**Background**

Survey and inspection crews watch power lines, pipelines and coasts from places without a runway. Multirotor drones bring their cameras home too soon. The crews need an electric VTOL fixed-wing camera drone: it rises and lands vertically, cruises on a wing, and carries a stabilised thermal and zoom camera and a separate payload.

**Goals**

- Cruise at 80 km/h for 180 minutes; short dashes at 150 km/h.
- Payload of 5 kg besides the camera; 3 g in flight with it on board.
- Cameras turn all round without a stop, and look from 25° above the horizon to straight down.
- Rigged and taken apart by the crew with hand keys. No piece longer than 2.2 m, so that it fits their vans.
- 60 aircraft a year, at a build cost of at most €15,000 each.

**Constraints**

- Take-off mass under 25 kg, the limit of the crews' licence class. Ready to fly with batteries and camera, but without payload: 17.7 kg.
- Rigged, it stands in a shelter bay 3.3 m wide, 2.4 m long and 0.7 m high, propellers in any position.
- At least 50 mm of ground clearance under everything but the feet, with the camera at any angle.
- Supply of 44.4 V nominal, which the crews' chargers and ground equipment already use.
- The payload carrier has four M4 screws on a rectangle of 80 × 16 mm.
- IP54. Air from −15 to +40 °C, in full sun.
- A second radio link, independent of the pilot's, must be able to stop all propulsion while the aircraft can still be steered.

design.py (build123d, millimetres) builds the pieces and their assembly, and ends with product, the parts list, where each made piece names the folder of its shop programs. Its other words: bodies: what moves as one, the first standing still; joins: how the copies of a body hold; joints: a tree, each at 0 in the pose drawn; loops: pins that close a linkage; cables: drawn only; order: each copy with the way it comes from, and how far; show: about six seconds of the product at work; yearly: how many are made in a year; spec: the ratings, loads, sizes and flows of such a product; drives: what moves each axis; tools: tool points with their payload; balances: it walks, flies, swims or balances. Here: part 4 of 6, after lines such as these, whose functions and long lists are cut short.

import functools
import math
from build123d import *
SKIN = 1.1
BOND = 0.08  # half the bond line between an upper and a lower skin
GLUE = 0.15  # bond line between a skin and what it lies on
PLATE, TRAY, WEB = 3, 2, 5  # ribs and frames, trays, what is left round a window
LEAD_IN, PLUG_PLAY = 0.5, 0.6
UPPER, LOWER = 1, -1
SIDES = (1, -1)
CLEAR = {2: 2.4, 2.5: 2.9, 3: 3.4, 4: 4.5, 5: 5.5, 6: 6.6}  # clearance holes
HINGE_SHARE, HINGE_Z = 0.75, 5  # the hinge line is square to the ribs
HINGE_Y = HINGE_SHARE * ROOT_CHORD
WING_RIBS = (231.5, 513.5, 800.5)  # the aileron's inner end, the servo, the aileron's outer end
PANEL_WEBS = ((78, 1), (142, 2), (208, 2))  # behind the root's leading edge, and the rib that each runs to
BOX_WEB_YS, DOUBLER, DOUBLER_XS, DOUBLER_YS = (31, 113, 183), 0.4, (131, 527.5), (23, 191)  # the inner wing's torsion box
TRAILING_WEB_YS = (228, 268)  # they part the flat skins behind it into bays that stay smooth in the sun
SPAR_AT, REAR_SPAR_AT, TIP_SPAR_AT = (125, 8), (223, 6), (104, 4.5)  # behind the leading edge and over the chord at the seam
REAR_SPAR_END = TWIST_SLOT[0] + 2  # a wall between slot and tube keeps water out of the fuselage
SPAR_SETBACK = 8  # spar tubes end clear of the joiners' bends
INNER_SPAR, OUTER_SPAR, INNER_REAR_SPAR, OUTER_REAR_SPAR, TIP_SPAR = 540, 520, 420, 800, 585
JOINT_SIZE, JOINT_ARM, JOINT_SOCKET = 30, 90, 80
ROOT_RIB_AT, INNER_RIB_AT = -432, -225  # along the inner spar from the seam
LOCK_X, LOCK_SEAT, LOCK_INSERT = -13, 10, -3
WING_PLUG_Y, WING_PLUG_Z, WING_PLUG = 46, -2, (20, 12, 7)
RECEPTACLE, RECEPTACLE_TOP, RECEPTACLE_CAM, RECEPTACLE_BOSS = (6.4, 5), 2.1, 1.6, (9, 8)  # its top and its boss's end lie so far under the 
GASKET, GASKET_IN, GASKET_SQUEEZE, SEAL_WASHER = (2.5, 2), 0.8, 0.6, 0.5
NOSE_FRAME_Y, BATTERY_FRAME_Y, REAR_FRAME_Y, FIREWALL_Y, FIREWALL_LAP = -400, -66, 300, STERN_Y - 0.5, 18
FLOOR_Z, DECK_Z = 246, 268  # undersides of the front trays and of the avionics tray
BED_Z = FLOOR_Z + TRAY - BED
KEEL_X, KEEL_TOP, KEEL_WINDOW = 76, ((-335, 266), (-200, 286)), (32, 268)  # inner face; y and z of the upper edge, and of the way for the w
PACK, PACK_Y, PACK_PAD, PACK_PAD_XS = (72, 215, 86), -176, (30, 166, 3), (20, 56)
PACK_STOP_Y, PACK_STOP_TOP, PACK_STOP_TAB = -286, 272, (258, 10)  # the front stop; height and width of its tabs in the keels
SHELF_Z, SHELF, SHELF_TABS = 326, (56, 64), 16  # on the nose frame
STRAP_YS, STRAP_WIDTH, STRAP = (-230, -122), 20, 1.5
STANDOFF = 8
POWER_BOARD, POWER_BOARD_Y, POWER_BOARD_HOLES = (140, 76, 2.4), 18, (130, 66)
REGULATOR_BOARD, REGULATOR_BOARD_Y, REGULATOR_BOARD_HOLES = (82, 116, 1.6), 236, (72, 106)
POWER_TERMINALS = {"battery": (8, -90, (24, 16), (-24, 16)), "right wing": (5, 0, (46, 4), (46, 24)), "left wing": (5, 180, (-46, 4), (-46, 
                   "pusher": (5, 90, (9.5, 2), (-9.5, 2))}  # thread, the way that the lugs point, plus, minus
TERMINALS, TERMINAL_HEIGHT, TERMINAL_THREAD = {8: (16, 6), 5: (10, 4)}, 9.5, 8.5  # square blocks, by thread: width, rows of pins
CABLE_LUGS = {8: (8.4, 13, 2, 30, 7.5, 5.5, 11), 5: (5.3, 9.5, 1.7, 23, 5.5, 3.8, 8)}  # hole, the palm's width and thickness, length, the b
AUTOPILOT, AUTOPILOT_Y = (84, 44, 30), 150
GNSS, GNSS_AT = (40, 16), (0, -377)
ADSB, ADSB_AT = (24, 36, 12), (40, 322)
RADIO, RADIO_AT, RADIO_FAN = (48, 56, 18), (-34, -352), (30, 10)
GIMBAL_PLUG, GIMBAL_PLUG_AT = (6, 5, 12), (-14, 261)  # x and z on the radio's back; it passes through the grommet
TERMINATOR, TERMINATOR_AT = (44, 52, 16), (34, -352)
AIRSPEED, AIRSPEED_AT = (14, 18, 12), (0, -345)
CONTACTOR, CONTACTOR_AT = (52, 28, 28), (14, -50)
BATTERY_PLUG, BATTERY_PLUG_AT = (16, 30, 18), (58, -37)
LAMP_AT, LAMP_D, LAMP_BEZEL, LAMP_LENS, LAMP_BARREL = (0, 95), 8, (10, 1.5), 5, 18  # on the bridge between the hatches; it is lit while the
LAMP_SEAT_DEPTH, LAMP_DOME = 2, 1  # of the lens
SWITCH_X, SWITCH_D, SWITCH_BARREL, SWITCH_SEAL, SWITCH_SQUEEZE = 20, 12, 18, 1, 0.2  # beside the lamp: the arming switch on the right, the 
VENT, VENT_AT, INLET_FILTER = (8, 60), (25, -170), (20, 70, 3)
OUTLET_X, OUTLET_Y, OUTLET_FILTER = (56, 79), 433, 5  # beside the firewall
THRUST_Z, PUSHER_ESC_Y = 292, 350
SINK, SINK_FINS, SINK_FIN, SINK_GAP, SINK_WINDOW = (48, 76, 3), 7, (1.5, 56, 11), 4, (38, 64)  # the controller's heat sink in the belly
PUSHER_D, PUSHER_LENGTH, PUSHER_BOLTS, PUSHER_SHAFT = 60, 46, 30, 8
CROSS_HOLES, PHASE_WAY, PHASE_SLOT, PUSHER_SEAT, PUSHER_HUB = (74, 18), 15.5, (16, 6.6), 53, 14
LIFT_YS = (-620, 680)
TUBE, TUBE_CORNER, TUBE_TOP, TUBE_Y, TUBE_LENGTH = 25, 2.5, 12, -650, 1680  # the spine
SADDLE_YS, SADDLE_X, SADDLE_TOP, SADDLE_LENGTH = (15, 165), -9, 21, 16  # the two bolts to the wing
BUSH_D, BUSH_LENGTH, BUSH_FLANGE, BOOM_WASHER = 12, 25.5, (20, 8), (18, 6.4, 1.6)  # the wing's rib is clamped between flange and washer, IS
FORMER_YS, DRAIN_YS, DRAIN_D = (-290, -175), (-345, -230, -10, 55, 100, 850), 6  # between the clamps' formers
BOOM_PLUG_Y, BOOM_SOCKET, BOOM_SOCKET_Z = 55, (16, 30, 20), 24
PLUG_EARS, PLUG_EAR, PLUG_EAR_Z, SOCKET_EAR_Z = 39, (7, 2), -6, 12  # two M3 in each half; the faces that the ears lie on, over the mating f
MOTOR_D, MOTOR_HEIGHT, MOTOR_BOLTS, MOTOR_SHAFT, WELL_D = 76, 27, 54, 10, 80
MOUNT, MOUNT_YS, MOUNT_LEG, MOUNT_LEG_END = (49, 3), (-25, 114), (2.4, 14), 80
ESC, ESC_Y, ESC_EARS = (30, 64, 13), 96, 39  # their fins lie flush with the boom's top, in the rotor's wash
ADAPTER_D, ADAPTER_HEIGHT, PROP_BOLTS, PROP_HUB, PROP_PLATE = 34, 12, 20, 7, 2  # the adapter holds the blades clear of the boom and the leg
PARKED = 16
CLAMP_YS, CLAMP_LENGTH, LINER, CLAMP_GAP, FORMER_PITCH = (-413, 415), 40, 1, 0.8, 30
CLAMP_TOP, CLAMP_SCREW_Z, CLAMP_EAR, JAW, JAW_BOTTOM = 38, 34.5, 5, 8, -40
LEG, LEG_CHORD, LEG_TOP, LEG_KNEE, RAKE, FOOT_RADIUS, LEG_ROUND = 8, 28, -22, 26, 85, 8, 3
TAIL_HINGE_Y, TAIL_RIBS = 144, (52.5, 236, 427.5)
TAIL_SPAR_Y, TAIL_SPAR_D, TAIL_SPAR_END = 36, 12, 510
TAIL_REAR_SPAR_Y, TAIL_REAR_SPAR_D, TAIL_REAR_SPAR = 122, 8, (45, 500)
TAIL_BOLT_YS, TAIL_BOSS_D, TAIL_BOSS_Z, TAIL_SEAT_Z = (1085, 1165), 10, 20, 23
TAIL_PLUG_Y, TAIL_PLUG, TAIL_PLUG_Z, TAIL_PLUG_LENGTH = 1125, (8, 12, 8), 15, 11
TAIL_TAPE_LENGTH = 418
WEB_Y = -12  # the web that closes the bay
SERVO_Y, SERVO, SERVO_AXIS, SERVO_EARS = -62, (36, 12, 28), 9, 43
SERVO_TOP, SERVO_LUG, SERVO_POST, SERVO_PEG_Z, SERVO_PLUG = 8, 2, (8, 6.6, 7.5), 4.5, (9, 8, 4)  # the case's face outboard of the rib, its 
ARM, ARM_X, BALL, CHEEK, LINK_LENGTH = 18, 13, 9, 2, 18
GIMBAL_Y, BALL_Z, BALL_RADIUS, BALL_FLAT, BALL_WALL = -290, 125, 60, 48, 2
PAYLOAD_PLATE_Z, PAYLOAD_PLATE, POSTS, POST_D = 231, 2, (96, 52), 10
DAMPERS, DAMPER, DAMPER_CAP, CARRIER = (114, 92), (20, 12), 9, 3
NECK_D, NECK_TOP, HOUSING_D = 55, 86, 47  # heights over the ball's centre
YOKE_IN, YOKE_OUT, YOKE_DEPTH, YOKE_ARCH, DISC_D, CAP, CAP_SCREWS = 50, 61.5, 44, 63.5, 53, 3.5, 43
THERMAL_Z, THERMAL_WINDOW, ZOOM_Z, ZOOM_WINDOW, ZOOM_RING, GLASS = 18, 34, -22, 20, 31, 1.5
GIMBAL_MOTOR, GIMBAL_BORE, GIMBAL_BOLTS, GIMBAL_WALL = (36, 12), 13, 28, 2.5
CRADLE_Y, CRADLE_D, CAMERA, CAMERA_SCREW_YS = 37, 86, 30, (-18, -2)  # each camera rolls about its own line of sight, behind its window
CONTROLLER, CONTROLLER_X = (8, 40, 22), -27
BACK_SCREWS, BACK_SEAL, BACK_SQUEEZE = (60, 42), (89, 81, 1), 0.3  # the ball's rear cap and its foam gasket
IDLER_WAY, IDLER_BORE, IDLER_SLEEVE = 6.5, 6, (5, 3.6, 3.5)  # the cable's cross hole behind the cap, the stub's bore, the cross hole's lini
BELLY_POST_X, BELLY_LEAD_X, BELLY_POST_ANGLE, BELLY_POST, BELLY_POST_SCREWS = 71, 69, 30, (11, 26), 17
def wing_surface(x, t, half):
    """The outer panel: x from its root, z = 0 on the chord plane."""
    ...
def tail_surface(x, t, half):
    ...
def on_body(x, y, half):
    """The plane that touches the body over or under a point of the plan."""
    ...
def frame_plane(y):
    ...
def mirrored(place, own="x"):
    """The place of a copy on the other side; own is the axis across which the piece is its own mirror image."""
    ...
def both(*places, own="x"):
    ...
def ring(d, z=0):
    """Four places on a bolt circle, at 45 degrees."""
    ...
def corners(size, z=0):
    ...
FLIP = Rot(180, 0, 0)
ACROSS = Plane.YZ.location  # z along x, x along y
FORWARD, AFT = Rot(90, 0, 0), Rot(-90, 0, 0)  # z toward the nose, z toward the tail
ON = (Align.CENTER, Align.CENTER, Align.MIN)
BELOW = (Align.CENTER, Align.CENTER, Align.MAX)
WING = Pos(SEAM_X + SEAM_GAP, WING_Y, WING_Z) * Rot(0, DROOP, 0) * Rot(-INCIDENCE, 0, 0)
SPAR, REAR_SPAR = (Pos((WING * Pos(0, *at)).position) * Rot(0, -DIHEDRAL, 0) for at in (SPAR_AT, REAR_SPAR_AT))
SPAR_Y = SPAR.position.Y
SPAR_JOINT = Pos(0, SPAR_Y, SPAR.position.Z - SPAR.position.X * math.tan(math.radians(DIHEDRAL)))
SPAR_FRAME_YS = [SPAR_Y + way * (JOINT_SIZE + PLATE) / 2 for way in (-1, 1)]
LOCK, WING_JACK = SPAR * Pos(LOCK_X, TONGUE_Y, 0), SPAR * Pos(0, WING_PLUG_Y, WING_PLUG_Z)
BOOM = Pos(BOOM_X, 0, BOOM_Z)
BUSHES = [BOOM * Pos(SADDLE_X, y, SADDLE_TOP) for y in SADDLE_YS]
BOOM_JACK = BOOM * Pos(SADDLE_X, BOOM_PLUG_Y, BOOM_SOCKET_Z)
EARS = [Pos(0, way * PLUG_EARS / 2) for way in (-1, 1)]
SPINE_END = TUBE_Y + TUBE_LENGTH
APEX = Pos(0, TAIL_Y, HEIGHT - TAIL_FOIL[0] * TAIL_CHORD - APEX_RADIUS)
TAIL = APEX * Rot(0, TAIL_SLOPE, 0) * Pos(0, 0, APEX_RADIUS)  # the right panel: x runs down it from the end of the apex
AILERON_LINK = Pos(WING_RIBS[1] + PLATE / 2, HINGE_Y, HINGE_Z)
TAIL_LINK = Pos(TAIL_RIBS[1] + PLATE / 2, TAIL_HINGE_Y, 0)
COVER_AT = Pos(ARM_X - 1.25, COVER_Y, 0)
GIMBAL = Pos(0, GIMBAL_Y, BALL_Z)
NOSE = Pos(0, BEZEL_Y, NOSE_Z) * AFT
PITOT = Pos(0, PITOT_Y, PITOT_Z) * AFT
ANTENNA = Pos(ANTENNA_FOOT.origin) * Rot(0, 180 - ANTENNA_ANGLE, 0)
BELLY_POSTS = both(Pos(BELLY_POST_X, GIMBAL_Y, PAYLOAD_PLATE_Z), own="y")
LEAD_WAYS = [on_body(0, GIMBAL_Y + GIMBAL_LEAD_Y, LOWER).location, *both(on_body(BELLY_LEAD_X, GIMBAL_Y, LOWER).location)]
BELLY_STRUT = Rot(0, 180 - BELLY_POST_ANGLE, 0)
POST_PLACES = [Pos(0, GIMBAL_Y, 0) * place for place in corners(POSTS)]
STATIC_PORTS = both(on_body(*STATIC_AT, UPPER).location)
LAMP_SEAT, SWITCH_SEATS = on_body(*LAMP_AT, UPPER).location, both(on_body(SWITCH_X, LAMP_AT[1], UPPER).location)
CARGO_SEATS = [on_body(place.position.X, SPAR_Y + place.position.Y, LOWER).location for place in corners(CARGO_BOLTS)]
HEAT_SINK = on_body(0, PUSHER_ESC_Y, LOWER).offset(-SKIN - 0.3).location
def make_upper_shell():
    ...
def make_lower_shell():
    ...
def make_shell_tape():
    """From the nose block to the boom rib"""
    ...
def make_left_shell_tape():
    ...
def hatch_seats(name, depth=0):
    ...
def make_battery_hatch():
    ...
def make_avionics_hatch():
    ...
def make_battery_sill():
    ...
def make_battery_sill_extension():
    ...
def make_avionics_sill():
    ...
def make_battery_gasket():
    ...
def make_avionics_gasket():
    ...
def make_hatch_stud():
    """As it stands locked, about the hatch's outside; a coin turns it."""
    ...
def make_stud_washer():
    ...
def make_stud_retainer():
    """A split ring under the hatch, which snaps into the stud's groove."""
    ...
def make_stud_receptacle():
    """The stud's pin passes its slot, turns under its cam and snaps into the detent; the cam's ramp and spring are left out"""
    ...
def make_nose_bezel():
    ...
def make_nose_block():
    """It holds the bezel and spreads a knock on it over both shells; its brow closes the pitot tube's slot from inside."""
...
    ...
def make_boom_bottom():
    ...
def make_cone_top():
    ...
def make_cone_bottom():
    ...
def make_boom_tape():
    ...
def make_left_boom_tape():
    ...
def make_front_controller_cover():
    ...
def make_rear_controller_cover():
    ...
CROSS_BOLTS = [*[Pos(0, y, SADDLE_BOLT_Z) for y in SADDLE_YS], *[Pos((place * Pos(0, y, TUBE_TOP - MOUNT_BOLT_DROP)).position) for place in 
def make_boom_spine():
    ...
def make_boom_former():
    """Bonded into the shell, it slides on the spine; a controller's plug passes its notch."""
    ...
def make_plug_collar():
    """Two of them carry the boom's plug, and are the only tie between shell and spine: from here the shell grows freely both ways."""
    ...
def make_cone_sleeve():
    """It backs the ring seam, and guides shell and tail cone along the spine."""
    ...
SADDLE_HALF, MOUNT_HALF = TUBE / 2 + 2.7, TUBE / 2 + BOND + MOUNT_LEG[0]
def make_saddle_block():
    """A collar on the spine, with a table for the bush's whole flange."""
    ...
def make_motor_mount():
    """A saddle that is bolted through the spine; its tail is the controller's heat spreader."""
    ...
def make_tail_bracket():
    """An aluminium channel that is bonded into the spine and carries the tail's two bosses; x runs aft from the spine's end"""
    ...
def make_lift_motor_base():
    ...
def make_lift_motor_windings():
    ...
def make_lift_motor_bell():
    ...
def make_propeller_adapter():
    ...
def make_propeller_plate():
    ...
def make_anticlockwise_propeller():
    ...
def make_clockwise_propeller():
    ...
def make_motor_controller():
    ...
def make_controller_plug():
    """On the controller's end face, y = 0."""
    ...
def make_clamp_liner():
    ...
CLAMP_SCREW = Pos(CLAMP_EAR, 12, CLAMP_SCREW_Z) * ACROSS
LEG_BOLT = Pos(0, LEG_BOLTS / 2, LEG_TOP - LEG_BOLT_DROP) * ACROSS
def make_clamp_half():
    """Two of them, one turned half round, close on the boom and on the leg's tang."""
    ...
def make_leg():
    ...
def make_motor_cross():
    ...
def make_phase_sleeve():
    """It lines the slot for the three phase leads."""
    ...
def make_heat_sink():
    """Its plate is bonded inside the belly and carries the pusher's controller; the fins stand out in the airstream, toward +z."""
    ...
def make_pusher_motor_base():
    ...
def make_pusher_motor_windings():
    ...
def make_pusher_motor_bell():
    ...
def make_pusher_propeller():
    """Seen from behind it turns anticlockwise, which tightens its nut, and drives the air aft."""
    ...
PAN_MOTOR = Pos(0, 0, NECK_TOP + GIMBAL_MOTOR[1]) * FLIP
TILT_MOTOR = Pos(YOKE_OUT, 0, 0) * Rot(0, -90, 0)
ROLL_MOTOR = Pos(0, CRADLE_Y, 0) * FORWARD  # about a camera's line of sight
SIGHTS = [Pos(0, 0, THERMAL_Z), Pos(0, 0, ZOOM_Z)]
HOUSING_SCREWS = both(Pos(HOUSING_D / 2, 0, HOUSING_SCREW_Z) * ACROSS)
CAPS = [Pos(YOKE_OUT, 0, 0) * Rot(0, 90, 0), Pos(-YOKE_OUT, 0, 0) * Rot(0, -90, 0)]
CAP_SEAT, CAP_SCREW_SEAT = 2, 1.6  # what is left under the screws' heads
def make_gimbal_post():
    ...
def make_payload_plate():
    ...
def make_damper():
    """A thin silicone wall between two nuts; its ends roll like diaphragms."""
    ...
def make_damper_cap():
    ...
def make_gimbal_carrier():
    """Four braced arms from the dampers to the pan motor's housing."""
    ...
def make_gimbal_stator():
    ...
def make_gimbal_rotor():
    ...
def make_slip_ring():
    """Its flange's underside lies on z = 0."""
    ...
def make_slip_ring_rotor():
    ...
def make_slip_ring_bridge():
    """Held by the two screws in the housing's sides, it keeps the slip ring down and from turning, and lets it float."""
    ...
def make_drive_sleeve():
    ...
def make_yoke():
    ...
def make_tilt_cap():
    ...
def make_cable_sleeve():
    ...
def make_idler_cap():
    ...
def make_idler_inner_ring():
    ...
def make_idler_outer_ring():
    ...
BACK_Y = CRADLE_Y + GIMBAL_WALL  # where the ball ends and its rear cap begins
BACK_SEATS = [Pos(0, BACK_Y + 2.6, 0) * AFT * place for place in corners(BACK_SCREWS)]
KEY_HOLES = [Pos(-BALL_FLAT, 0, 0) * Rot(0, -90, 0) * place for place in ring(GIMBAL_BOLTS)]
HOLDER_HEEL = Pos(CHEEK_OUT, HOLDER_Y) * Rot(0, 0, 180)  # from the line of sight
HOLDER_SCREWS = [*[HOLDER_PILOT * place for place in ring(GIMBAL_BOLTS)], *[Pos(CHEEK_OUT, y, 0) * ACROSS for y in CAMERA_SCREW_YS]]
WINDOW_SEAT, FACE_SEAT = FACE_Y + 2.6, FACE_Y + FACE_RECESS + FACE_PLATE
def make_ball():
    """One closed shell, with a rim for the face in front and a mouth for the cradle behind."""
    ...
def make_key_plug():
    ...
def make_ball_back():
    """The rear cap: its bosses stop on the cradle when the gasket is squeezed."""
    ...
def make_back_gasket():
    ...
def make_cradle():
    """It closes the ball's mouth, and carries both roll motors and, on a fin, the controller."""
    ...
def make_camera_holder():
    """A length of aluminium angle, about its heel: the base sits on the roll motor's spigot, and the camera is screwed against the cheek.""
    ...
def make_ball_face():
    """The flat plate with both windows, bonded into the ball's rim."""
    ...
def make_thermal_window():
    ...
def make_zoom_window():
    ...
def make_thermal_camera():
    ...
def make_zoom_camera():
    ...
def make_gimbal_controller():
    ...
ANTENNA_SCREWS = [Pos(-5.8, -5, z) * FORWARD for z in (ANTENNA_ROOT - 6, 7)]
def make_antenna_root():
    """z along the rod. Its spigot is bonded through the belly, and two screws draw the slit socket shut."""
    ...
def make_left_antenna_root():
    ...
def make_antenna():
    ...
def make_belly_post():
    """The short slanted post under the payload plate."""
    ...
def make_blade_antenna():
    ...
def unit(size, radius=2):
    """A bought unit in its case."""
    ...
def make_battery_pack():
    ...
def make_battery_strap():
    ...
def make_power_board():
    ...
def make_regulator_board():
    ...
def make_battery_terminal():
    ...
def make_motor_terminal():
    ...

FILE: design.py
def cable_lug(d):
    """About its screw, with the wire along +x; the heat-shrink sleeve on its barrel is left out"""
    hole, wide, thick, length, barrel, bore, crimp = CABLE_LUGS[d]
    end = length - wide / 2
    with BuildPart() as lug:
        with BuildSketch():
            Circle(wide / 2)
            Rectangle(wide / 2 + 0.1, wide, align=(Align.MIN, Align.CENTER))
            Circle(hole / 2, mode=Mode.SUBTRACT)
        extrude(amount=thick)
        for x, size, radius in ((wide / 2, (wide, thick), thick / 5), (end - crimp, (barrel, barrel), barrel / 2 - 0.02)):
            with BuildSketch(Plane.YZ.offset(x)), Locations((0, size[1] / 2)):
                RectangleRounded(*size, radius)
        loft()
        with Locations(Pos(end, 0, barrel / 2) * ACROSS):
            Cylinder(barrel / 2, crimp, align=BELOW)
            Cylinder(bore / 2, crimp, align=BELOW, mode=Mode.SUBTRACT)
        with Locations((end - crimp + 1.3, 0, barrel)):
            Cylinder(0.8, barrel, mode=Mode.SUBTRACT)  # to see that the wire is home
    return lug.part


def make_battery_lug():
    return cable_lug(8)


def make_motor_lug():
    return cable_lug(5)


def make_autopilot():
    with BuildPart() as pilot:
        add(unit((*AUTOPILOT[:2], 16)))
        add(unit((38, 38, AUTOPILOT[2]), 4))  # the damped block of three inertial sensors
    return pilot.part


def make_navigation_receiver():
    with BuildPart() as puck:
        Cylinder(GNSS[0] / 2, GNSS[1], align=ON)
        fillet(puck.edges().group_by(Axis.Z)[-1], 5)
    return puck.part


def make_traffic_receiver():
    return unit(ADSB)


def make_radio():
    with BuildPart() as modem:
        add(unit(RADIO))
        with Locations((0, 0, RADIO[2])), GridLocations(5, 0, 8, 1):
            Box(2.5, RADIO[1] - 10, 6, mode=Mode.SUBTRACT)
    return modem.part


def make_radio_fan():
    """It blows down into the radio's fins."""
    size, high = RADIO_FAN
    with BuildPart() as fan:
        with BuildSketch():
            RectangleRounded(size, size, 3)
            Circle(size / 2 - 1, mode=Mode.SUBTRACT)
            Circle(size / 4)
        extrude(amount=high)
        with PolarLocations(size / 3, 4, 45):
            Box(size / 3, 1.5, 1.5, align=ON)
        with PolarLocations(size / 3, 7), Locations(Pos(0, 0, high / 2 + 0.5) * Rot(40, 0, 0)):
            Box(size / 4.5, high - 3, 0.6)
    return fan.part


def make_gimbal_plug():
    return unit(GIMBAL_PLUG, 1.5)


def make_termination_unit():
    return unit(TERMINATOR)


def make_airspeed_sensor():
    return unit(AIRSPEED)


def make_main_switch():
    return unit(CONTACTOR)


def push_button():
    with BuildPart() as switch:
        Cylinder(SWITCH_D / 2, SWITCH_BARREL, align=BELOW)  # M12 x 0.75
        Cylinder(SWITCH_D / 2 + 2, 1.5, align=ON)
        Cylinder(SWITCH_D / 2 - 1.5, 3, align=ON)
    return switch.part


def make_arming_switch():
    return push_button()


def make_avionics_switch():
    return push_button()


def make_lamp_bezel():
    with BuildPart() as bezel:
        Cylinder(LAMP_BEZEL[0] / 2, LAMP_BEZEL[1], align=ON)
        chamfer(bezel.edges().group_by(Axis.Z)[-1], 0.35 * LAMP_BEZEL[1])
        Cylinder(LAMP_D / 2, LAMP_BARREL, align=BELOW)  # M8 x 0.75
        chamfer(bezel.edges().group_by(Axis.Z)[0], 0.4)
        with Locations((0, 0, -LAMP_SEAT_DEPTH)):
            Cylinder(LAMP_LENS / 2, LAMP_BEZEL[1] + LAMP_SEAT_DEPTH, align=ON, mode=Mode.SUBTRACT)
    return bezel.part


def make_lamp_lens():
    with BuildPart() as lens:
        with Locations((0, 0, -LAMP_SEAT_DEPTH)):
            Cylinder(LAMP_LENS / 2 - 0.03, LAMP_SEAT_DEPTH + LAMP_BEZEL[1] + LAMP_DOME, align=ON)
        fillet(lens.edges().group_by(Axis.Z)[-1], 0.95 * LAMP_DOME)
    return lens.part


def make_lamp_seal():
    return tube(LAMP_BEZEL[0] + 1, LAMP_D, SWITCH_SEAL)


def make_lamp_nut():
    return nut(LAMP_D, 10, 2)


def make_switch_seal():
    return tube(SWITCH_D + 4, SWITCH_D, SWITCH_SEAL)


def make_switch_nut():
    return nut(SWITCH_D, 15, 2.5)


def socket(size, depth):
    """The hollow half of a keyed connector; it opens toward -z, with a lead-in."""
    with BuildPart() as housing:
        with BuildSketch():
            RectangleRounded(size[0], size[1], min(size[:2]) / 10)
        extrude(amount=size[2])
        extrude(key_shape(size, 0), depth, mode=Mode.SUBTRACT)
        chamfer(housing.faces().sort_by(Axis.Z)[0].inner_wires()[0].edges(), 0.3)
    return housing.part


def key_shape(size, play):
    with BuildSketch() as shape:
        Rectangle(size[0] - 2.4 - play, size[1] - 2.4 - play)
        chamfer(shape.vertices().group_by(Axis.Y)[-1], min(size[:2]) / 6)
    return shape.sketch


def plug(size, depth, length):
    """Its other half: the tapered nose stands on z = 0, the body lies below. Its contacts float in it by more than the nose's play."""
    with BuildPart() as housing:
        with BuildSketch():
            RectangleRounded(size[0], size[1], min(size[:2]) / 10)
        extrude(amount=-length)
        extrude(key_shape(size, PLUG_PLAY), depth - 0.5)
        chamfer(housing.edges().group_by(Axis.Z)[-1], min(size[:2]) / 8)
    return housing.part


def make_battery_socket():
    return socket(BATTERY_PLUG, 10)


def make_battery_plug():
    return plug(BATTERY_PLUG, 10, 14)


def plug_ears(z):
    """The two ears that a half of the boom's connector is screwed on by, from a height up."""
    with BuildPart() as ears:
        with BuildSketch(Plane.XY.offset(z)):
            SlotCenterToCenter(PLUG_EARS, PLUG_EAR[0], rotation=90)
            Rectangle(BOOM_SOCKET[0], BOOM_SOCKET[1] - 1, mode=Mode.SUBTRACT)
            with Locations(*EARS):
                Circle(CLEAR[3] / 2, mode=Mode.SUBTRACT)
        extrude(amount=PLUG_EAR[1])
    return ears.part


def make_boom_socket():
    with BuildPart() as housing:
        add(socket(BOOM_SOCKET, 10))
        add(plug_ears(SOCKET_EAR_Z - PLUG_EAR[1]))
    return housing.part


def make_boom_plug():
    """It hangs by its ears, just clear of the spine."""
    foot = TUBE_TOP + 0.5 - BOOM_SOCKET_Z
    with BuildPart() as housing:
        add(plug(BOOM_SOCKET, 10, -foot))
        with Locations((-SADDLE_X, 0, foot)):
            Box(TUBE, BOOM_SOCKET[1], 10, align=ON)
        add(plug_ears(PLUG_EAR_Z))
    return housing.part


def make_left_boom_plug():
    return mirror(make_boom_plug(), Plane.YZ)


def make_wing_socket():
    return socket((WING_PLUG[2], WING_PLUG[1], WING_PLUG[0]), 8)


def make_wing_plug():
    return plug((WING_PLUG[2], WING_PLUG[1]), 8, 14)


def make_tail_socket():
    return socket(TAIL_PLUG, 4)


def make_tail_plug():
    return plug(TAIL_PLUG, 4, TAIL_PLUG_LENGTH)


# ======== Standard parts

SOCKET_HEADS = {2: (3.8, 2, 1.5), 3: (5.5, 3, 2.5), 4: (7, 4, 3), 5: (8.5, 5, 4), 6: (10, 6, 5), 8: (13, 8, 6)}  # ISO 4762: across, high, key
BUTTON_HEADS = {2.5: (4.7, 1.4, 1.5), 3: (5.7, 1.65, 2), 4: (7.6, 2.2, 2.5), 5: (9.5, 2.75, 3)}  # ISO 7380
PAN_HEADS = {2.2: (4.2, 1.83, 1.5)}


def screw(d, length, heads):
    across, high, key = heads[d]
    with BuildPart() as bolt:
        Cylinder(across / 2, high, align=ON)
        chamfer(bolt.edges().group_by(Axis.Z)[-1], high * (0.1 if heads is SOCKET_HEADS else 0.6 if heads is BUTTON_HEADS else 0.4))
        Cylinder(d / 2, length, align=BELOW)
        with BuildSketch(Plane.XY.offset(high)):
            RegularPolygon(key / 2, 6, major_radius=False)
        extrude(amount=-high * 0.55, mode=Mode.SUBTRACT)
    return bolt.part


def nut(d, flats, high):
    with BuildPart() as hexagon:
        with BuildSketch():
            RegularPolygon(flats / 2, 6, major_radius=False)
            Circle(d / 2, mode=Mode.SUBTRACT)
        extrude(amount=high)
    return hexagon.part


def insert(d, length):
    with BuildPart() as brass:
        Cylinder(d / 2 + 0.5, length, align=BELOW)
        Cylinder(d / 2, length, align=BELOW, mode=Mode.SUBTRACT)
    return brass.part


def make_motor_screw():
    return screw(4, 8, SOCKET_HEADS)


def make_propeller_screw():
    return screw(3, 25, BUTTON_HEADS)


def make_tray_screw():
    return screw(3, 8, BUTTON_HEADS)


def make_post_screw():
    """ISO 10642, M3 x 8; its head's top lies on z = 0."""
    with BuildPart() as bolt:
        Cone(1.5, 3.36, 1.86, align=BELOW)
        Cylinder(1.5, 8, align=BELOW)
        with BuildSketch():
            RegularPolygon(1, 6, major_radius=False)
        extrude(amount=-1.1, mode=Mode.SUBTRACT)
    return bolt.part


def make_cross_bolt():
    return screw(3, 35, SOCKET_HEADS)


def make_blanking_screw():
    return screw(4, 6, BUTTON_HEADS)


def make_back_screw():
    return screw(2.2, 13, PAN_HEADS)


def make_board_screw():
    return screw(3, 5, BUTTON_HEADS)


def make_hatch_screw():
    return screw(3, 6, BUTTON_HEADS)


def make_plug_screw():
    return screw(3, 6, BUTTON_HEADS)


def make_power_board_screw():
    return screw(3, 6, BUTTON_HEADS)


def make_battery_terminal_screw():
    return screw(8, 10, SOCKET_HEADS)


def make_motor_terminal_screw():
    return screw(5, 8, BUTTON_HEADS)


def make_boom_bolt():
    return screw(6, 35, SOCKET_HEADS)


def make_leg_bolt():
    return screw(4, 20, SOCKET_HEADS)


def make_lock_screw():
    return screw(4, 20, SOCKET_HEADS)


def make_spar_bolt():
    return screw(5, 45, SOCKET_HEADS)


def make_tail_screw():
    return screw(4, 10, BUTTON_HEADS)


def make_upper_damper_screw():
    return screw(4, 6, BUTTON_HEADS)


def make_lower_damper_screw():
    return screw(4, 16, BUTTON_HEADS)


def make_gimbal_screw():
    return screw(2.5, 5, BUTTON_HEADS)


def make_holder_screw():
    return screw(2.5, 6, BUTTON_HEADS)


def make_servo_screw():
    return screw(2.2, 9.5, PAN_HEADS)


def make_arm_screw():
    return screw(2, 12, SOCKET_HEADS)


def make_horn_screw():
    return screw(2, 16, SOCKET_HEADS)


def make_clamp_screw():
    return screw(3, 10, BUTTON_HEADS)


def make_tapping_screw():
    return screw(2.2, 9.5, PAN_HEADS)


def make_cover_screw():
    return screw(2.2, 6.5, PAN_HEADS)


def make_small_nut():
    return nut(2, 4, 1.6)


def make_lock_nut():
    return nut(3, 5.5, 2.4)


def make_cross_nut():
    return nut(3, 5.5, 4)


def make_leg_nut():
    return nut(4, 7, 3.2)


def make_spar_nut():
    return nut(5, 8, 6.2)


def make_pusher_nut():
    return nut(8, 13, 9.2)


def make_pusher_washer():
    return tube(16, 8.4, 1.6)


def make_boom_washer():
    return tube(*BOOM_WASHER)


def make_sealing_washer():
    return tube(7, 3.2, SEAL_WASHER)


def make_standoff():
    return nut(3, 5.5, STANDOFF)


def make_hatch_insert():
    return insert(3, 4)


def make_plug_insert():
    return insert(3, 4)


def make_frame_insert():
    return insert(4, 6)


# ======== Where the copies stand

HERE = Location()
TURN = Rot(0, 0, 180)
FLOOR, DECK = FLOOR_Z + TRAY, DECK_Z + TRAY
BOARDS = [Pos(0, POWER_BOARD_Y, FLOOR + STANDOFF), Pos(0, REGULATOR_BOARD_Y, DECK + STANDOFF)]
BOARD_HOLES = [place * hole for place, holes in zip(BOARDS, (POWER_BOARD_HOLES, REGULATOR_BOARD_HOLES)) for hole in corners(holes)]
BATTERY_JACKS = [Pos(side * BATTERY_PLUG_AT[0], BATTERY_PLUG_AT[1], FLOOR + BATTERY_PLUG[2]) * turn * FLIP for side, turn in zip(SIDES, (HERE, TURN))]  # plus is at the keyed end of both
SHELF_TOP = SHELF_Z + PLATE
LAMP, ARMING, AVIONICS_SWITCH = (seat * Pos(0, 0, SWITCH_SEAL - SWITCH_SQUEEZE) for seat in (LAMP_SEAT, *SWITCH_SEATS))
LUG_SEATS = {name: [BOARDS[0] * Pos(*at, POWER_BOARD[2] + TERMINAL_HEIGHT) * Rot(0, 0, way) for at in poles] for name, (_, way, *poles) in POWER_TERMINALS.items()}
BATTERY_LUGS, MOTOR_LUGS = LUG_SEATS["battery"], [seat for name in list(LUG_SEATS)[1:] for seat in LUG_SEATS[name]]
SOCKET_EARS, BOOM_PLUG_EARS = (both(*[BOOM_JACK * ear * place for ear in EARS]) for place in (Pos(0, 0, SOCKET_EAR_Z) * FLIP, Pos(0, 0, PLUG_EAR_Z)))
PUSHER = Pos(0, FIREWALL_Y + PLATE, THRUST_Z) * AFT
PUSHER_ESC = HEAT_SINK * Pos(0, 0, -SINK[2]) * Rot(0, 180, 0)
ESC_SCREWS = [Pos(side * ESC_EARS / 2, 0, 2) for side in SIDES]
WING_MATE = WING_JACK * Pos(-1, 0, 0) * Rot(0, -90, 0)
TAIL_JACK = BOOM * Pos(0, TAIL_PLUG_Y, TAIL_PLUG_Z)
MOUNTS = both(BOOM * Pos(0, LIFT_YS[0], TUBE_TOP), BOOM * Pos(0, LIFT_YS[1], TUBE_TOP) * TURN)  # right front, right rear, left front, left rear
MOTORS = [place * Pos(0, 0, MOUNT[1]) for place in MOUNTS]
CONTROLLERS = [*[place * Pos(0, ESC_Y) for place in MOTORS], PUSHER_ESC]
CROSS_BOLT_SEATS = [(BOOM * place, half) for place, half in zip(CROSS_BOLTS, [SADDLE_HALF] * len(SADDLE_YS) + [MOUNT_HALF] * 4)]
ROTORS = [place * Rot(0, 0, angle) for place, angle in zip(MOTORS, (-PARKED, 0, PARKED, 0))]
HUBS = [place * Pos(0, 0, MOTOR_HEIGHT + ADAPTER_HEIGHT) for place in ROTORS]
CLAMPS = both(BOOM * Pos(0, CLAMP_YS[0], 0) * TURN, BOOM * Pos(0, CLAMP_YS[1], 0))
CLAMP_HALVES = [place * turn for place in CLAMPS for turn in (HERE, TURN)]
LINKS = [WING * AILERON_LINK, TAIL * TAIL_LINK]
SERVO_JACKS = [LINKS[0] * Pos(SERVO_TOP - SERVO[2], servo_ears()[0] - 9, 0) * TURN, LINKS[1] * Pos(SERVO_TOP, servo_ears()[0] - 9, 0)]  # x points along the lead
BALL_X = ARM_X + BALL / 2
COVER_SEATS = both(*[WING * seat for seat in cover_seats(wing_surface, AILERON_LINK)], *[TAIL * seat for seat in cover_seats(tail_surface, TAIL_LINK)], own="y")
STUD_SEATS, HATCH_SEATS = hatch_seats("battery"), hatch_seats("avionics")
PAYLOAD = Pos(0, GIMBAL_Y, PAYLOAD_PLATE_Z)
CARGO = on_body(0, SPAR_Y, LOWER).origin
CAMERAS = [GIMBAL * sight for sight in SIGHTS]
GIMBAL_MOTORS = [GIMBAL * PAN_MOTOR, GIMBAL * TILT_MOTOR, *[place * ROLL_MOTOR for place in CAMERAS]]
SLIP_RING = GIMBAL * PAN_MOTOR * Pos(0, 0, -GIMBAL_WALL) * FLIP
IDLER_SEAT = GIMBAL * Pos(-BALL_FLAT, 0, 0) * ACROSS
BLADE = BELLY_STRUT * Pos(0, 0, BELLY_POST[1])


def linkages(*places, own="x"):
    """Places in all four linkages: right aileron, right ruddervator, left aileron, left ruddervator."""
    return both(*[link * place for link in LINKS for place in places], own=own)


def within(frames, places):
    return [frame * place for frame in frames for place in places]


def copies(piece, places):
    return [place * piece for place in places]


if __name__ == "__main__":
    assembly = Compound(children=[
        HERE * make_lower_shell(),  # Lower shell-1
        HERE * make_upper_shell(),  # Upper shell-1
        HERE * make_shell_tape(),  # Shell tape-1
        HERE * make_left_shell_tape(),  # Left shell tape-1
        HERE * make_upper_doubler(),  # Upper doubler-1
        HERE * make_lower_doubler(),  # Lower doubler-1
        HERE * make_left_upper_doubler(),  # Left upper doubler-1
        HERE * make_left_lower_doubler(),  # Left lower doubler-1
        HERE * make_battery_sill(),  # Battery sill-1
        HERE * make_battery_sill_extension(),  # Battery sill extension-1
        HERE * make_avionics_sill(),  # Avionics sill-1
        HERE * make_battery_hatch(),  # Battery hatch-1
        HERE * make_avionics_hatch(),  # Avionics hatch-1
        HERE * make_battery_gasket(),  # Battery gasket-1
        HERE * make_avionics_gasket(),  # Avionics gasket-1
        *copies(make_stud_receptacle(), within(STUD_SEATS, [Pos(0, 0, -RECEPTACLE_TOP)])),  # Stud receptacle
        *copies(make_stud_retainer(), within(STUD_SEATS, [Pos(0, 0, -SKIN - 0.02) * FLIP])),  # Stud retainer
        *copies(make_stud_washer(), STUD_SEATS),  # Stud washer
        *copies(make_hatch_stud(), STUD_SEATS),  # Hatch stud
        *copies(make_hatch_insert(), within(HATCH_SEATS, [Pos(0, 0, -SKIN - 0.4)])),  # Hatch insert
        *copies(make_sealing_washer(), HATCH_SEATS),  # Sealing washer
        *copies(make_hatch_screw(), within(HATCH_SEATS, [Pos(0, 0, SEAL_WASHER)])),  # Hatch screw
        HERE * make_nose_block(),  # Nose block-1
        NOSE * make_nose_bezel(),  # Nose bezel-1
        NOSE * make_nose_camera(),  # Nose camera-1
        PITOT * make_pitot_tube(),  # Pitot tube-1
        *copies(make_static_port(), STATIC_PORTS),  # Static port
        SPAR_JOINT * make_spar_joint(),  # Spar joint-1
        *copies(make_inner_spar(), [SPAR_JOINT * mouth * Pos(0, 0, GLUE - JOINT_SOCKET) for mouth in joint_mouths()]),  # Inner spar
        *copies(make_inner_rear_spar(), both(REAR_SPAR * Pos(-REAR_SPAR_END - GLUE - INNER_REAR_SPAR, 0, 0) * ACROSS)),  # Inner rear spar
        SPAR_JOINT * FORWARD * Pos(0, 0, JOINT_SIZE / 2 + PLATE) * make_spar_bolt(),  # Spar bolt-1
        SPAR_JOINT * AFT * Pos(0, 0, JOINT_SIZE / 2 + PLATE) * make_spar_nut(),  # Spar nut-1
        *copies(make_root_rib(), both(inner_rib_plane(ROOT_RIB_AT).location, own="z")),  # Root rib
        *copies(make_inner_rib(), both(inner_rib_plane(INNER_RIB_AT).location, own="z")),  # Inner rib
        *copies(make_front_box_web(), both(frame_plane(BOX_WEB_YS[0]).location, own="z")),  # Front box web
        *copies(make_middle_box_web(), both(frame_plane(BOX_WEB_YS[1]).location, own="z")),  # Middle box web
        *copies(make_rear_box_web(), both(frame_plane(BOX_WEB_YS[2]).location, own="z")),  # Rear box web
        *copies(make_front_trailing_web(), both(frame_plane(TRAILING_WEB_YS[0]).location, own="z")),  # Front trailing web
        *copies(make_rear_trailing_web(), both(frame_plane(TRAILING_WEB_YS[1]).location, own="z")),  # Rear trailing web
        HERE * make_boom_rib(),  # Boom rib-1
        HERE * make_left_boom_rib(),  # Left boom rib-1
        *copies(make_boom_bush(), both(*BUSHES)),  # Boom bush
        *copies(make_boom_washer(), within(both(*BUSHES), [Pos(0, 0, BUSH_LENGTH)])),  # Boom washer
        *copies(make_boom_socket(), both(BOOM_JACK)),  # Boom socket
        *copies(make_plug_insert(), SOCKET_EARS + BOOM_PLUG_EARS),  # Plug insert
        *copies(make_plug_screw(), within(SOCKET_EARS + BOOM_PLUG_EARS, [Pos(0, 0, PLUG_EAR[1])])),  # Plug screw
        *copies(make_wing_socket(), both(WING_MATE)),  # Wing socket
        *copies(make_frame_insert(), both(LOCK * Pos(0, 0, LOCK_INSERT)) + within([PUSHER], corners(CROSS_HOLES, -PLATE)) + within(CARGO_SEATS, [Pos(0, 0, -SKIN - 0.3)])),  # Frame insert
        frame_plane(NOSE_FRAME_Y).location * make_nose_frame(),  # Nose frame-1
        Pos(0, 0, SHELF_Z) * make_nose_shelf(),  # Nose shelf-1
        frame_plane(PACK_STOP_Y).location * make_battery_stop(),  # Battery stop-1
        HERE * make_cargo_block(),  # Cargo block-1
        *copies(make_blanking_screw(), CARGO_SEATS),  # Blanking screw
        frame_plane(BATTERY_FRAME_Y).location * make_battery_frame(),  # Battery frame-1
        frame_plane(SPAR_FRAME_YS[0]).location * make_front_spar_frame(),  # Front spar frame-1
        frame_plane(SPAR_FRAME_YS[1]).location * make_rear_spar_frame(),  # Rear spar frame-1
        frame_plane(REAR_FRAME_Y).location * make_rear_frame(),  # Rear frame-1
        HERE * make_firewall(),  # Firewall-1
        *copies(make_inlet_filter(), both(on_body(*VENT_AT, LOWER).offset(-SKIN).location * FLIP)),  # Inlet filter
        *copies(make_outlet_filter(), both(frame_plane(OUTLET_Y).location, own="z")),  # Outlet filter
        LEAD_WAYS[0] * make_gimbal_grommet(),  # Gimbal grommet-1
        *copies(make_lead_grommet(), LEAD_WAYS[1:]),  # Lead grommet
        *copies(make_keel(), both(Pos(KEEL_X + PLATE / 2, 0, 0) * ACROSS, own="z")),  # Keel
        Pos(0, 0, BED_Z) * make_battery_tray(),  # Battery tray-1
        Pos(0, 0, FLOOR_Z) * make_power_tray(),  # Power tray-1
        Pos(0, 0, DECK_Z) * make_avionics_tray(),  # Avionics tray-1

        *copies(make_battery_pad(), both(*[Pos(x, PACK_Y, FLOOR) for x in PACK_PAD_XS])),  # Battery pad
        *copies(make_battery_pack(), both(Pos((PACK[0] + 1) / 2, PACK_Y, FLOOR + PACK_PAD[2]))),  # Battery pack
        *copies(make_battery_strap(), [Pos(0, y, BED_Z) for y in STRAP_YS]),  # Battery strap
        *copies(make_battery_socket(), BATTERY_JACKS),  # Battery socket
        *copies(make_battery_plug(), BATTERY_JACKS),  # Battery plug
        Pos(*CONTACTOR_AT, FLOOR) * make_main_switch(),  # Main switch-1
        BOARDS[0] * make_power_board(),  # Power board-1
        *copies(make_battery_terminal(), within(BATTERY_LUGS, [Pos(0, 0, -TERMINAL_HEIGHT)])),  # Battery terminal
        *copies(make_motor_terminal(), within(MOTOR_LUGS, [Pos(0, 0, -TERMINAL_HEIGHT)])),  # Motor terminal
        *copies(make_battery_lug(), BATTERY_LUGS),  # Battery lug
        *copies(make_motor_lug(), MOTOR_LUGS),  # Motor lug
        *copies(make_battery_terminal_screw(), within(BATTERY_LUGS, [Pos(0, 0, CABLE_LUGS[8][2])])),  # Battery terminal screw
        *copies(make_motor_terminal_screw(), within(MOTOR_LUGS, [Pos(0, 0, CABLE_LUGS[5][2])])),  # Motor terminal screw
        BOARDS[1] * make_regulator_board(),  # Regulator board-1
        *copies(make_standoff(), within(BOARD_HOLES, [Pos(0, 0, -STANDOFF)])),  # Standoff
        *copies(make_power_board_screw(), within(BOARD_HOLES[:4], [Pos(0, 0, POWER_BOARD[2])])),  # Power board screw
        *copies(make_board_screw(), within(BOARD_HOLES[4:], [Pos(0, 0, REGULATOR_BOARD[2])]) + within(BOARD_HOLES, [Pos(0, 0, -STANDOFF - TRAY) * FLIP]) + within([PUSHER_ESC], ESC_SCREWS)),  # Board screw
        Pos(0, AUTOPILOT_Y, DECK) * make_autopilot_pad(),  # Autopilot pad-1
        Pos(0, AUTOPILOT_Y, DECK + PACK_PAD[2]) * make_autopilot(),  # Autopilot-1
        Pos(*GNSS_AT, SHELF_TOP) * make_navigation_receiver(),  # Navigation receiver-1
        Pos(*ADSB_AT, DECK) * make_traffic_receiver(),  # Traffic receiver-1
        Pos(*RADIO_AT, FLOOR) * make_radio(),  # Radio-1
        Pos(*RADIO_AT, FLOOR + RADIO[2]) * make_radio_fan(),  # Radio fan-1
        Pos(GIMBAL_PLUG_AT[0], RADIO_AT[1] + RADIO[1] / 2, GIMBAL_PLUG_AT[1]) * AFT * make_gimbal_plug(),  # Gimbal plug-1
        Pos(*TERMINATOR_AT, FLOOR) * make_termination_unit(),  # Termination unit-1
        Pos(*AIRSPEED_AT, SHELF_TOP) * make_airspeed_sensor(),  # Airspeed sensor-1
        ARMING * make_arming_switch(),  # Arming switch-1
        AVIONICS_SWITCH * make_avionics_switch(),  # Avionics switch-1
        *copies(make_switch_seal(), SWITCH_SEATS),  # Switch seal
        *copies(make_switch_nut(), within(SWITCH_SEATS, [Pos(0, 0, -SKIN - 0.1) * FLIP])),  # Switch nut
        LAMP * make_lamp_bezel(),  # Lamp bezel-1
        LAMP * make_lamp_lens(),  # Lamp lens-1
        LAMP_SEAT * make_lamp_seal(),  # Lamp seal-1
        LAMP_SEAT * Pos(0, 0, -SKIN - 0.02) * FLIP * make_lamp_nut(),  # Lamp nut-1
        ANTENNA * make_antenna_root(),  # Antenna root-1
        mirrored(ANTENNA) * make_left_antenna_root(),  # Left antenna root-1
        *copies(make_antenna(), both(ANTENNA)),  # Antenna

        PUSHER * Pos(0, 0, -PLATE) * make_motor_cross(),  # Motor cross-1
        PUSHER * Pos(0, PHASE_WAY, -PLATE) * make_phase_sleeve(),  # Phase sleeve-1
        PUSHER * make_pusher_motor_base(),  # Pusher motor base-1
        PUSHER * make_pusher_motor_windings(),  # Pusher motor windings-1
        PUSHER * make_pusher_motor_bell(),  # Pusher motor bell-1
        PUSHER * Pos(0, 0, PUSHER_SEAT) * Rot(0, 0, 90) * make_pusher_propeller(),  # Pusher propeller-1
        PUSHER * Pos(0, 0, PUSHER_SEAT + PUSHER_HUB) * make_pusher_washer(),  # Pusher washer-1
        PUSHER * Pos(0, 0, PUSHER_SEAT + PUSHER_HUB + 1.6) * make_pusher_nut(),  # Pusher nut-1
        HEAT_SINK * make_heat_sink(),  # Heat sink-1
        *copies(make_motor_controller(), CONTROLLERS),  # Motor controller
        *copies(make_controller_plug(), within(CONTROLLERS, [turn * Pos(0, ESC[1] / 2, 0.2) for turn in (HERE, TURN)])),  # Controller plug
        *copies(make_post_screw(), within(POST_PLACES, [Pos(0, 0, FLOOR - 0.09)])),  # Post screw
        *copies(make_tray_screw(), within(POST_PLACES, [Pos(0, 0, PAYLOAD_PLATE_Z) * FLIP]) + within(within(CONTROLLERS[:4], ESC_SCREWS), [Pos(0, 0, 3)])),  # Tray screw

        *copies(make_boom_spine(), both(BOOM * Pos(0, TUBE_Y, 0))),  # Boom spine
        *copies(make_boom_top(), both(BOOM)),  # Boom top
        *copies(make_boom_bottom(), both(BOOM)),  # Boom bottom
        *copies(make_cone_top(), both(BOOM)),  # Cone top
        *copies(make_cone_bottom(), both(BOOM)),  # Cone bottom
        *copies(make_cone_sleeve(), both(BOOM)),  # Cone sleeve
        *copies(make_boom_tape(), both(BOOM)),  # Boom tape
        *copies(make_left_boom_tape(), both(BOOM)),  # Left boom tape
        *copies(make_front_controller_cover(), both(BOOM)),  # Front controller cover
        *copies(make_rear_controller_cover(), both(BOOM)),  # Rear controller cover
        *copies(make_boom_former(), both(*[BOOM * Pos(0, y, 0) * FORWARD for y in sorted([*FORMER_YS, *[y + way * FORMER_PITCH / 2 for y in CLAMP_YS for way in SIDES]])])),  # Boom former
        *copies(make_plug_collar(), both(*[BOOM * Pos(0, BOOM_PLUG_Y) * ear for ear in EARS], own="y")),  # Plug collar
        *copies(make_saddle_block(), both(*[BOOM * Pos(0, y, 0) for y in SADDLE_YS], own="y")),  # Saddle block
        *copies(make_cross_bolt(), both(*[place * ACROSS * Pos(0, 0, half) for place, half in CROSS_BOLT_SEATS])),  # Cross bolt
        *copies(make_cross_nut(), both(*[place * ACROSS * FLIP * Pos(0, 0, half) for place, half in CROSS_BOLT_SEATS])),  # Cross nut
        *copies(make_boom_bolt(), within(both(*BUSHES), [Pos(0, 0, BUSH_LENGTH + BOOM_WASHER[2])])),  # Boom bolt
        BOOM_JACK * make_boom_plug(),  # Boom plug-1
        mirrored(BOOM_JACK) * make_left_boom_plug(),  # Left boom plug-1
        *copies(make_tail_bracket(), both(BOOM * Pos(0, SPINE_END) * Rot(0, 0, 90), own="y")),  # Tail bracket
        *copies(make_tail_plug(), both(TAIL_JACK)),  # Tail plug
        *copies(make_motor_mount(), MOUNTS),  # Motor mount
        *copies(make_lift_motor_base(), MOTORS),  # Lift motor base
        *copies(make_lift_motor_windings(), MOTORS),  # Lift motor windings
        *copies(make_lift_motor_bell(), ROTORS),  # Lift motor bell
        *copies(make_motor_screw(), within(within(MOUNTS, ring(MOTOR_BOLTS)), [FLIP]) + within(within([PUSHER], ring(PUSHER_BOLTS, -PLATE)), [FLIP]) + within([PUSHER], corners(CROSS_HOLES))),  # Motor screw
        *copies(make_propeller_adapter(), within(HUBS, [Pos(0, 0, -ADAPTER_HEIGHT)])),  # Propeller adapter
        *copies(make_anticlockwise_propeller(), (HUBS[0], HUBS[3])),  # Anticlockwise propeller
        *copies(make_clockwise_propeller(), (HUBS[1], HUBS[2])),  # Clockwise propeller
        *copies(make_propeller_plate(), within(HUBS, [Pos(0, 0, PROP_HUB)])),  # Propeller plate
        *copies(make_propeller_screw(), within(HUBS, ring(PROP_BOLTS, PROP_HUB + PROP_PLATE))),  # Propeller screw
        *copies(make_clamp_liner(), CLAMPS),  # Clamp liner
        *copies(make_clamp_half(), CLAMP_HALVES),  # Clamp half
        *copies(make_clamp_screw(), within(CLAMP_HALVES, [CLAMP_SCREW])),  # Clamp screw
        *copies(make_leg(), within(CLAMPS, [Pos(0, 0, LEG_TOP) * ACROSS])),  # Leg
        *copies(make_leg_bolt(), within(CLAMP_HALVES, [LEG_BOLT * Pos(0, 0, JAW)])),  # Leg bolt
        *copies(make_leg_nut(), within(CLAMP_HALVES, [LEG_BOLT * FLIP * Pos(0, 0, JAW)])),  # Leg nut

        WING * make_upper_wing_skin(),  # Upper wing skin-1
        WING * make_lower_wing_skin(),  # Lower wing skin-1
        WING * make_wing_tape(),  # Wing tape-1
        WING * make_panel_rib(),  # Panel rib-1
        WING * make_wing_tip(),  # Wing tip-1
        WING * Pos((AILERON_LINK * COVER_AT).position.X, 0, 0) * make_wing_servo_cover(),  # Wing servo cover-1
        LINKS[0] * make_aileron(),  # Aileron-1
        LINKS[0] * make_aileron_extension(),  # Aileron extension-1
        mirrored(WING) * make_left_upper_wing_skin(),  # Left upper wing skin-1
        mirrored(WING) * make_left_lower_wing_skin(),  # Left lower wing skin-1
        mirrored(WING) * make_left_wing_tape(),  # Left wing tape-1
        mirrored(WING) * make_left_panel_rib(),  # Left panel rib-1
        mirrored(WING) * make_left_wing_tip(),  # Left wing tip-1
        mirrored(WING * Pos((AILERON_LINK * COVER_AT).position.X, 0, 0)) * make_left_wing_servo_cover(),  # Left wing servo cover-1
        mirrored(LINKS[0]) * make_left_aileron(),  # Left aileron-1
        mirrored(LINKS[0]) * make_left_aileron_extension(),  # Left aileron extension-1
        *copies(make_aileron_rib(), both(WING * Pos(WING_RIBS[0], 0, 0) * ACROSS, own="z")),  # Aileron rib
        *copies(make_wing_servo_rib(), both(WING * Pos(WING_RIBS[1], 0, 0) * ACROSS, own="z")),  # Wing servo rib
        *copies(make_tip_rib(), both(WING * Pos(WING_RIBS[2], 0, 0) * ACROSS, own="z")),  # Tip rib
        *copies(make_front_panel_web(), both(WING * frame_plane(PANEL_WEBS[0][0]).location, own="z")),  # Front panel web
        *copies(make_middle_panel_web(), both(WING * frame_plane(PANEL_WEBS[1][0]).location, own="z")),  # Middle panel web
        *copies(make_rear_panel_web(), both(WING * frame_plane(PANEL_WEBS[2][0]).location, own="z")),  # Rear panel web
        *copies(make_inner_aileron_web(), both(WING * Pos(WING_RIBS[0], HINGE_Y + WEB_Y, 0) * FORWARD, own="z")),  # Inner aileron web
        *copies(make_outer_aileron_web(), both(WING * Pos(WING_RIBS[1], HINGE_Y + WEB_Y, 0) * FORWARD, own="z")),  # Outer aileron web
        *copies(make_outer_spar(), both(WING * Pos(SPAR_SETBACK, *SPAR_AT) * ACROSS)),  # Outer spar
        *copies(make_outer_rear_spar(), both(WING * Pos(SPAR_SETBACK, *REAR_SPAR_AT) * ACROSS)),  # Outer rear spar
        *copies(make_tip_spar(), both(WING * Pos(SPAR_SETBACK + OUTER_REAR_SPAR - TIP_SPAR, *TIP_SPAR_AT) * ACROSS)),  # Tip spar
        *copies(make_wing_joiner(), both(SPAR, own="y")),  # Wing joiner
        *copies(make_twist_pin(), both(REAR_SPAR, own="y")),  # Twist pin
        *copies(make_wing_plug(), both(WING_MATE)),  # Wing plug
        *copies(make_lock_screw(), both(LOCK * Pos(0, 0, LOCK_SEAT))),  # Lock screw
        *copies(make_aileron_hinge_rod(), both(WING * Pos(WING_RIBS[0] - 4, HINGE_Y, HINGE_Z) * ACROSS)),  # Aileron hinge rod

        APEX * make_upper_tail_skin(),  # Upper tail skin-1
        APEX * make_apex_fairing(),  # Apex fairing-1
        *copies(make_tail_tape(), both(TAIL * Pos(TAIL_RIBS[0] + TAIL_TAPE_LENGTH / 2, 0, 0))),  # Tail tape
        TAIL * make_lower_tail_skin(),  # Lower tail skin-1
        mirrored(TAIL) * make_left_lower_tail_skin(),  # Left lower tail skin-1
        APEX * Pos(0, TAIL_SPAR_Y, 0) * make_tail_spar(),  # Tail spar-1
        *copies(make_tail_rear_spar(), both(TAIL * Pos(TAIL_REAR_SPAR[0], TAIL_REAR_SPAR_Y, 0) * ACROSS)),  # Tail rear spar
        *copies(make_tail_rib(), both(*[TAIL * Pos(x, 0, 0) * ACROSS for x in TAIL_RIBS[::2]], own="z")),  # Tail rib
        *copies(make_tail_servo_rib(), both(TAIL * Pos(TAIL_RIBS[1], 0, 0) * ACROSS, own="z")),  # Tail servo rib
        *copies(make_tail_web(), both(*[TAIL * Pos(x, TAIL_HINGE_Y + WEB_Y, 0) * FORWARD for x in TAIL_RIBS[:2]], own="z")),  # Tail web
        *copies(make_tail_servo_cover(), both(TAIL * Pos((TAIL_LINK * COVER_AT).position.X, 0, 0))),  # Tail servo cover
        *copies(make_tail_hinge_rod(), both(TAIL * Pos(TAIL_RIBS[0] - 4, TAIL_HINGE_Y, 0) * ACROSS)),  # Tail hinge rod
        LINKS[1] * make_ruddervator(),  # Ruddervator-1
        mirrored(LINKS[1]) * make_left_ruddervator(),  # Left ruddervator-1
        BOOM * make_tail_foot(),  # Tail foot-1
        mirrored(BOOM) * make_left_tail_foot(),  # Left tail foot-1
        *copies(make_tail_socket(), both(TAIL_JACK)),  # Tail socket
        *copies(make_tail_screw(), both(*[BOOM * Pos(0, y, TAIL_SEAT_Z) for y in TAIL_BOLT_YS])),  # Tail screw

        *copies(make_servo(), linkages(Pos(0, SERVO_Y, 0) * ACROSS, own="y")),  # Servo
        *copies(make_servo_arm(), linkages(Pos(0, SERVO_Y, 0) * ACROSS)),  # Servo arm
        *copies(make_servo_plug(), both(*SERVO_JACKS, own="y")),  # Servo plug
        *copies(make_servo_post(), linkages(*[Pos(0, y, 0) for y in servo_ears()[1]], own="y")),  # Servo post
        *copies(make_servo_screw(), linkages(*[Pos(SERVO_TOP / 2, y, -SERVO_LUG / 2) * FLIP for y in servo_ears()[1]])),  # Servo screw
        *copies(make_cover_lug(), within(COVER_SEATS, [Pos(0, 0, -SKIN - BOND)])),  # Cover lug
        *copies(make_cover_screw(), COVER_SEATS),  # Cover screw
        *copies(make_link_ball(), linkages(*[Pos(BALL_X, y, -ARM) * ACROSS for y in (SERVO_Y, 0)])),  # Link ball
        *copies(make_ball_link(), linkages(Pos(BALL_X, SERVO_Y, -ARM) * ACROSS, Pos(BALL_X, 0, -ARM) * ACROSS * TURN, own="z")),  # Ball link
        *copies(make_lock_nut(), linkages(Pos(BALL_X, SERVO_Y + LINK_LENGTH, -ARM) * AFT, Pos(BALL_X, -LINK_LENGTH, -ARM) * FORWARD)),  # Lock nut
        *copies(make_pushrod(), linkages(Pos(BALL_X, SERVO_Y / 2 + 20, -ARM) * AFT)),  # Pushrod
        *copies(make_arm_screw(), linkages(Pos(ARM_X + BALL, SERVO_Y, -ARM) * ACROSS)),  # Arm screw
        *copies(make_horn_screw(), linkages(Pos(ARM_X + BALL + CHEEK, 0, -ARM) * ACROSS)),  # Horn screw
        *copies(make_small_nut(), linkages(Pos(ARM_X - CHEEK, 0, -ARM) * ACROSS * FLIP)),  # Small nut

        *copies(make_gimbal_post(), within(POST_PLACES, [Pos(0, 0, PAYLOAD_PLATE_Z + PAYLOAD_PLATE)])),  # Gimbal post
        PAYLOAD * make_payload_plate(),  # Payload plate-1
        *copies(make_belly_post(), BELLY_POSTS),  # Belly post
        *copies(make_blade_antenna(), within(BELLY_POSTS, [BLADE])),  # Blade antenna
        *copies(make_damper(), within([PAYLOAD], corners(DAMPERS, -DAMPER[1]))),  # Damper
        *copies(make_upper_damper_screw(), within([PAYLOAD], corners(DAMPERS, PAYLOAD_PLATE))),  # Upper damper screw
        *copies(make_damper_cap(), within([PAYLOAD * FLIP], corners(DAMPERS, DAMPER[1] + CARRIER))),  # Damper cap
        *copies(make_lower_damper_screw(), within([PAYLOAD * FLIP], corners(DAMPERS, DAMPER[1] + CARRIER + DAMPER_CAP))),  # Lower damper screw
        GIMBAL * make_gimbal_carrier(),  # Gimbal carrier-1
        SLIP_RING * make_slip_ring(),  # Slip ring-1
        SLIP_RING * make_slip_ring_rotor(),  # Slip ring rotor-1
        GIMBAL * make_slip_ring_bridge(),  # Slip ring bridge-1
        GIMBAL * Pos(0, 0, NECK_TOP - GIMBAL_WALL - 2) * make_drive_sleeve(),  # Drive sleeve-1
        *copies(make_gimbal_stator(), GIMBAL_MOTORS),  # Gimbal stator
        *copies(make_gimbal_rotor(), GIMBAL_MOTORS),  # Gimbal rotor
        GIMBAL * make_yoke(),  # Yoke-1
        GIMBAL * CAPS[0] * make_tilt_cap(),  # Tilt cap-1
        GIMBAL * CAPS[1] * make_idler_cap(),  # Idler cap-1
        GIMBAL * CAPS[1] * Pos(IDLER_BORE / 2, 0, -IDLER_WAY) * ACROSS * make_cable_sleeve(),  # Cable sleeve-1
        IDLER_SEAT * make_idler_inner_ring(),  # Idler inner ring-1
        IDLER_SEAT * make_idler_outer_ring(),  # Idler outer ring-1
        GIMBAL * make_ball(),  # Ball-1
        *copies(make_key_plug(), within([GIMBAL], KEY_HOLES)),  # Key plug
        GIMBAL * make_ball_back(),  # Ball back-1
        GIMBAL * Pos(0, BACK_Y - BACK_SQUEEZE, 0) * AFT * make_back_gasket(),  # Back gasket-1
        *copies(make_back_screw(), within([GIMBAL], BACK_SEATS)),  # Back screw
        GIMBAL * make_cradle(),  # Cradle-1
        *copies(make_camera_holder(), within(CAMERAS, [HOLDER_HEEL])),  # Camera holder
        *copies(make_holder_screw(), within(CAMERAS, HOLDER_SCREWS)),  # Holder screw
        GIMBAL * make_ball_face(),  # Ball face-1
        CAMERAS[0] * make_thermal_camera(),  # Thermal camera-1
        CAMERAS[1] * make_zoom_camera(),  # Zoom camera-1
        GIMBAL * Pos(0, WINDOW_SEAT, THERMAL_Z) * FORWARD * make_thermal_window(),  # Thermal window-1
        GIMBAL * Pos(0, WINDOW_SEAT, ZOOM_Z) * FORWARD * make_zoom_window(),  # Zoom window-1
        GIMBAL * Pos(CONTROLLER_X, CRADLE_Y - CONTROLLER[1] / 2 - 0.5, -CONTROLLER[2] / 2) * make_gimbal_controller(),  # Gimbal controller-1
        *copies(make_gimbal_screw(), [*[motor * side * place for motor, wall in zip(GIMBAL_MOTORS, (GIMBAL_WALL, CAP_SEAT)) for side, z in ((FLIP, wall), (HERE, GIMBAL_MOTOR[1] + GIMBAL_WALL)) for place in ring(GIMBAL_BOLTS, z)], *within(within(GIMBAL_MOTORS[2:], [FLIP]), ring(GIMBAL_BOLTS, GIMBAL_WALL))]),  # Gimbal screw
        *copies(make_tapping_screw(), within([GIMBAL], within(CAPS, ring(CAP_SCREWS, CAP_SCREW_SEAT)) + HOUSING_SCREWS) + both(*within([ANTENNA], ANTENNA_SCREWS)) + within(BELLY_POSTS, [*[Pos(0, way * BELLY_POST_SCREWS / 2, PAYLOAD_PLATE) for way in SIDES], BLADE * Pos(0, 0, 4)])),  # Tapping screw
    ])


# ======== The product: pieces, joins, motion, cables and order of assembly

WHITE, BLACK, DYED, DARK_METAL = "white paint", "#17181a paint", "#17181a plastic", "#1c1c1f anodised aluminium"
SIDE_NAMES = ("right", "left")
ROTOR_NAMES = ("right front rotor", "right rear rotor", "left front rotor", "left rear rotor")
PROPELLERS = ("Anticlockwise propeller-1", "Clockwise propeller-1", "Clockwise propeller-2", "Anticlockwise propeller-2")
SURFACE_NAMES = ("right aileron", "right ruddervator", "left aileron", "left ruddervator")
SURFACES = (["Aileron-1", "Aileron extension-1"], ["Ruddervator-1"], ["Left aileron-1", "Left aileron extension-1"], ["Left ruddervator-1"])
X, Y, Z = Vector(1, 0, 0), Vector(0, 1, 0), Vector(0, 0, 1)


def made(material, finish, *names):
    return {name: {"folder": name.lower().replace(" ", "_"), "material": material, "finish": finish} for name in names}


def bought(name, grams, material, finish, *threads, **words):
    return {"bought": name, "grams": grams, "material": material, "finish": finish, **({"threads": list(threads)} if threads else {}), **words}


def tapped(d, pitch, places, depth):
    """Tapped holes that run from each place toward its -z."""
    return [{"male": False, "d": d, "pitch": pitch, "from": listed(place.position), "to": listed((place * Pos(0, 0, -depth)).position)} for place in places]


def listed(vector):
    return [round(v, 4) for v in vector]


def run(piece, first, last=None):
    """The names of the copies first to last."""
    return [f"{piece}-{k}" for k in range(first, (last or first) + 1)]
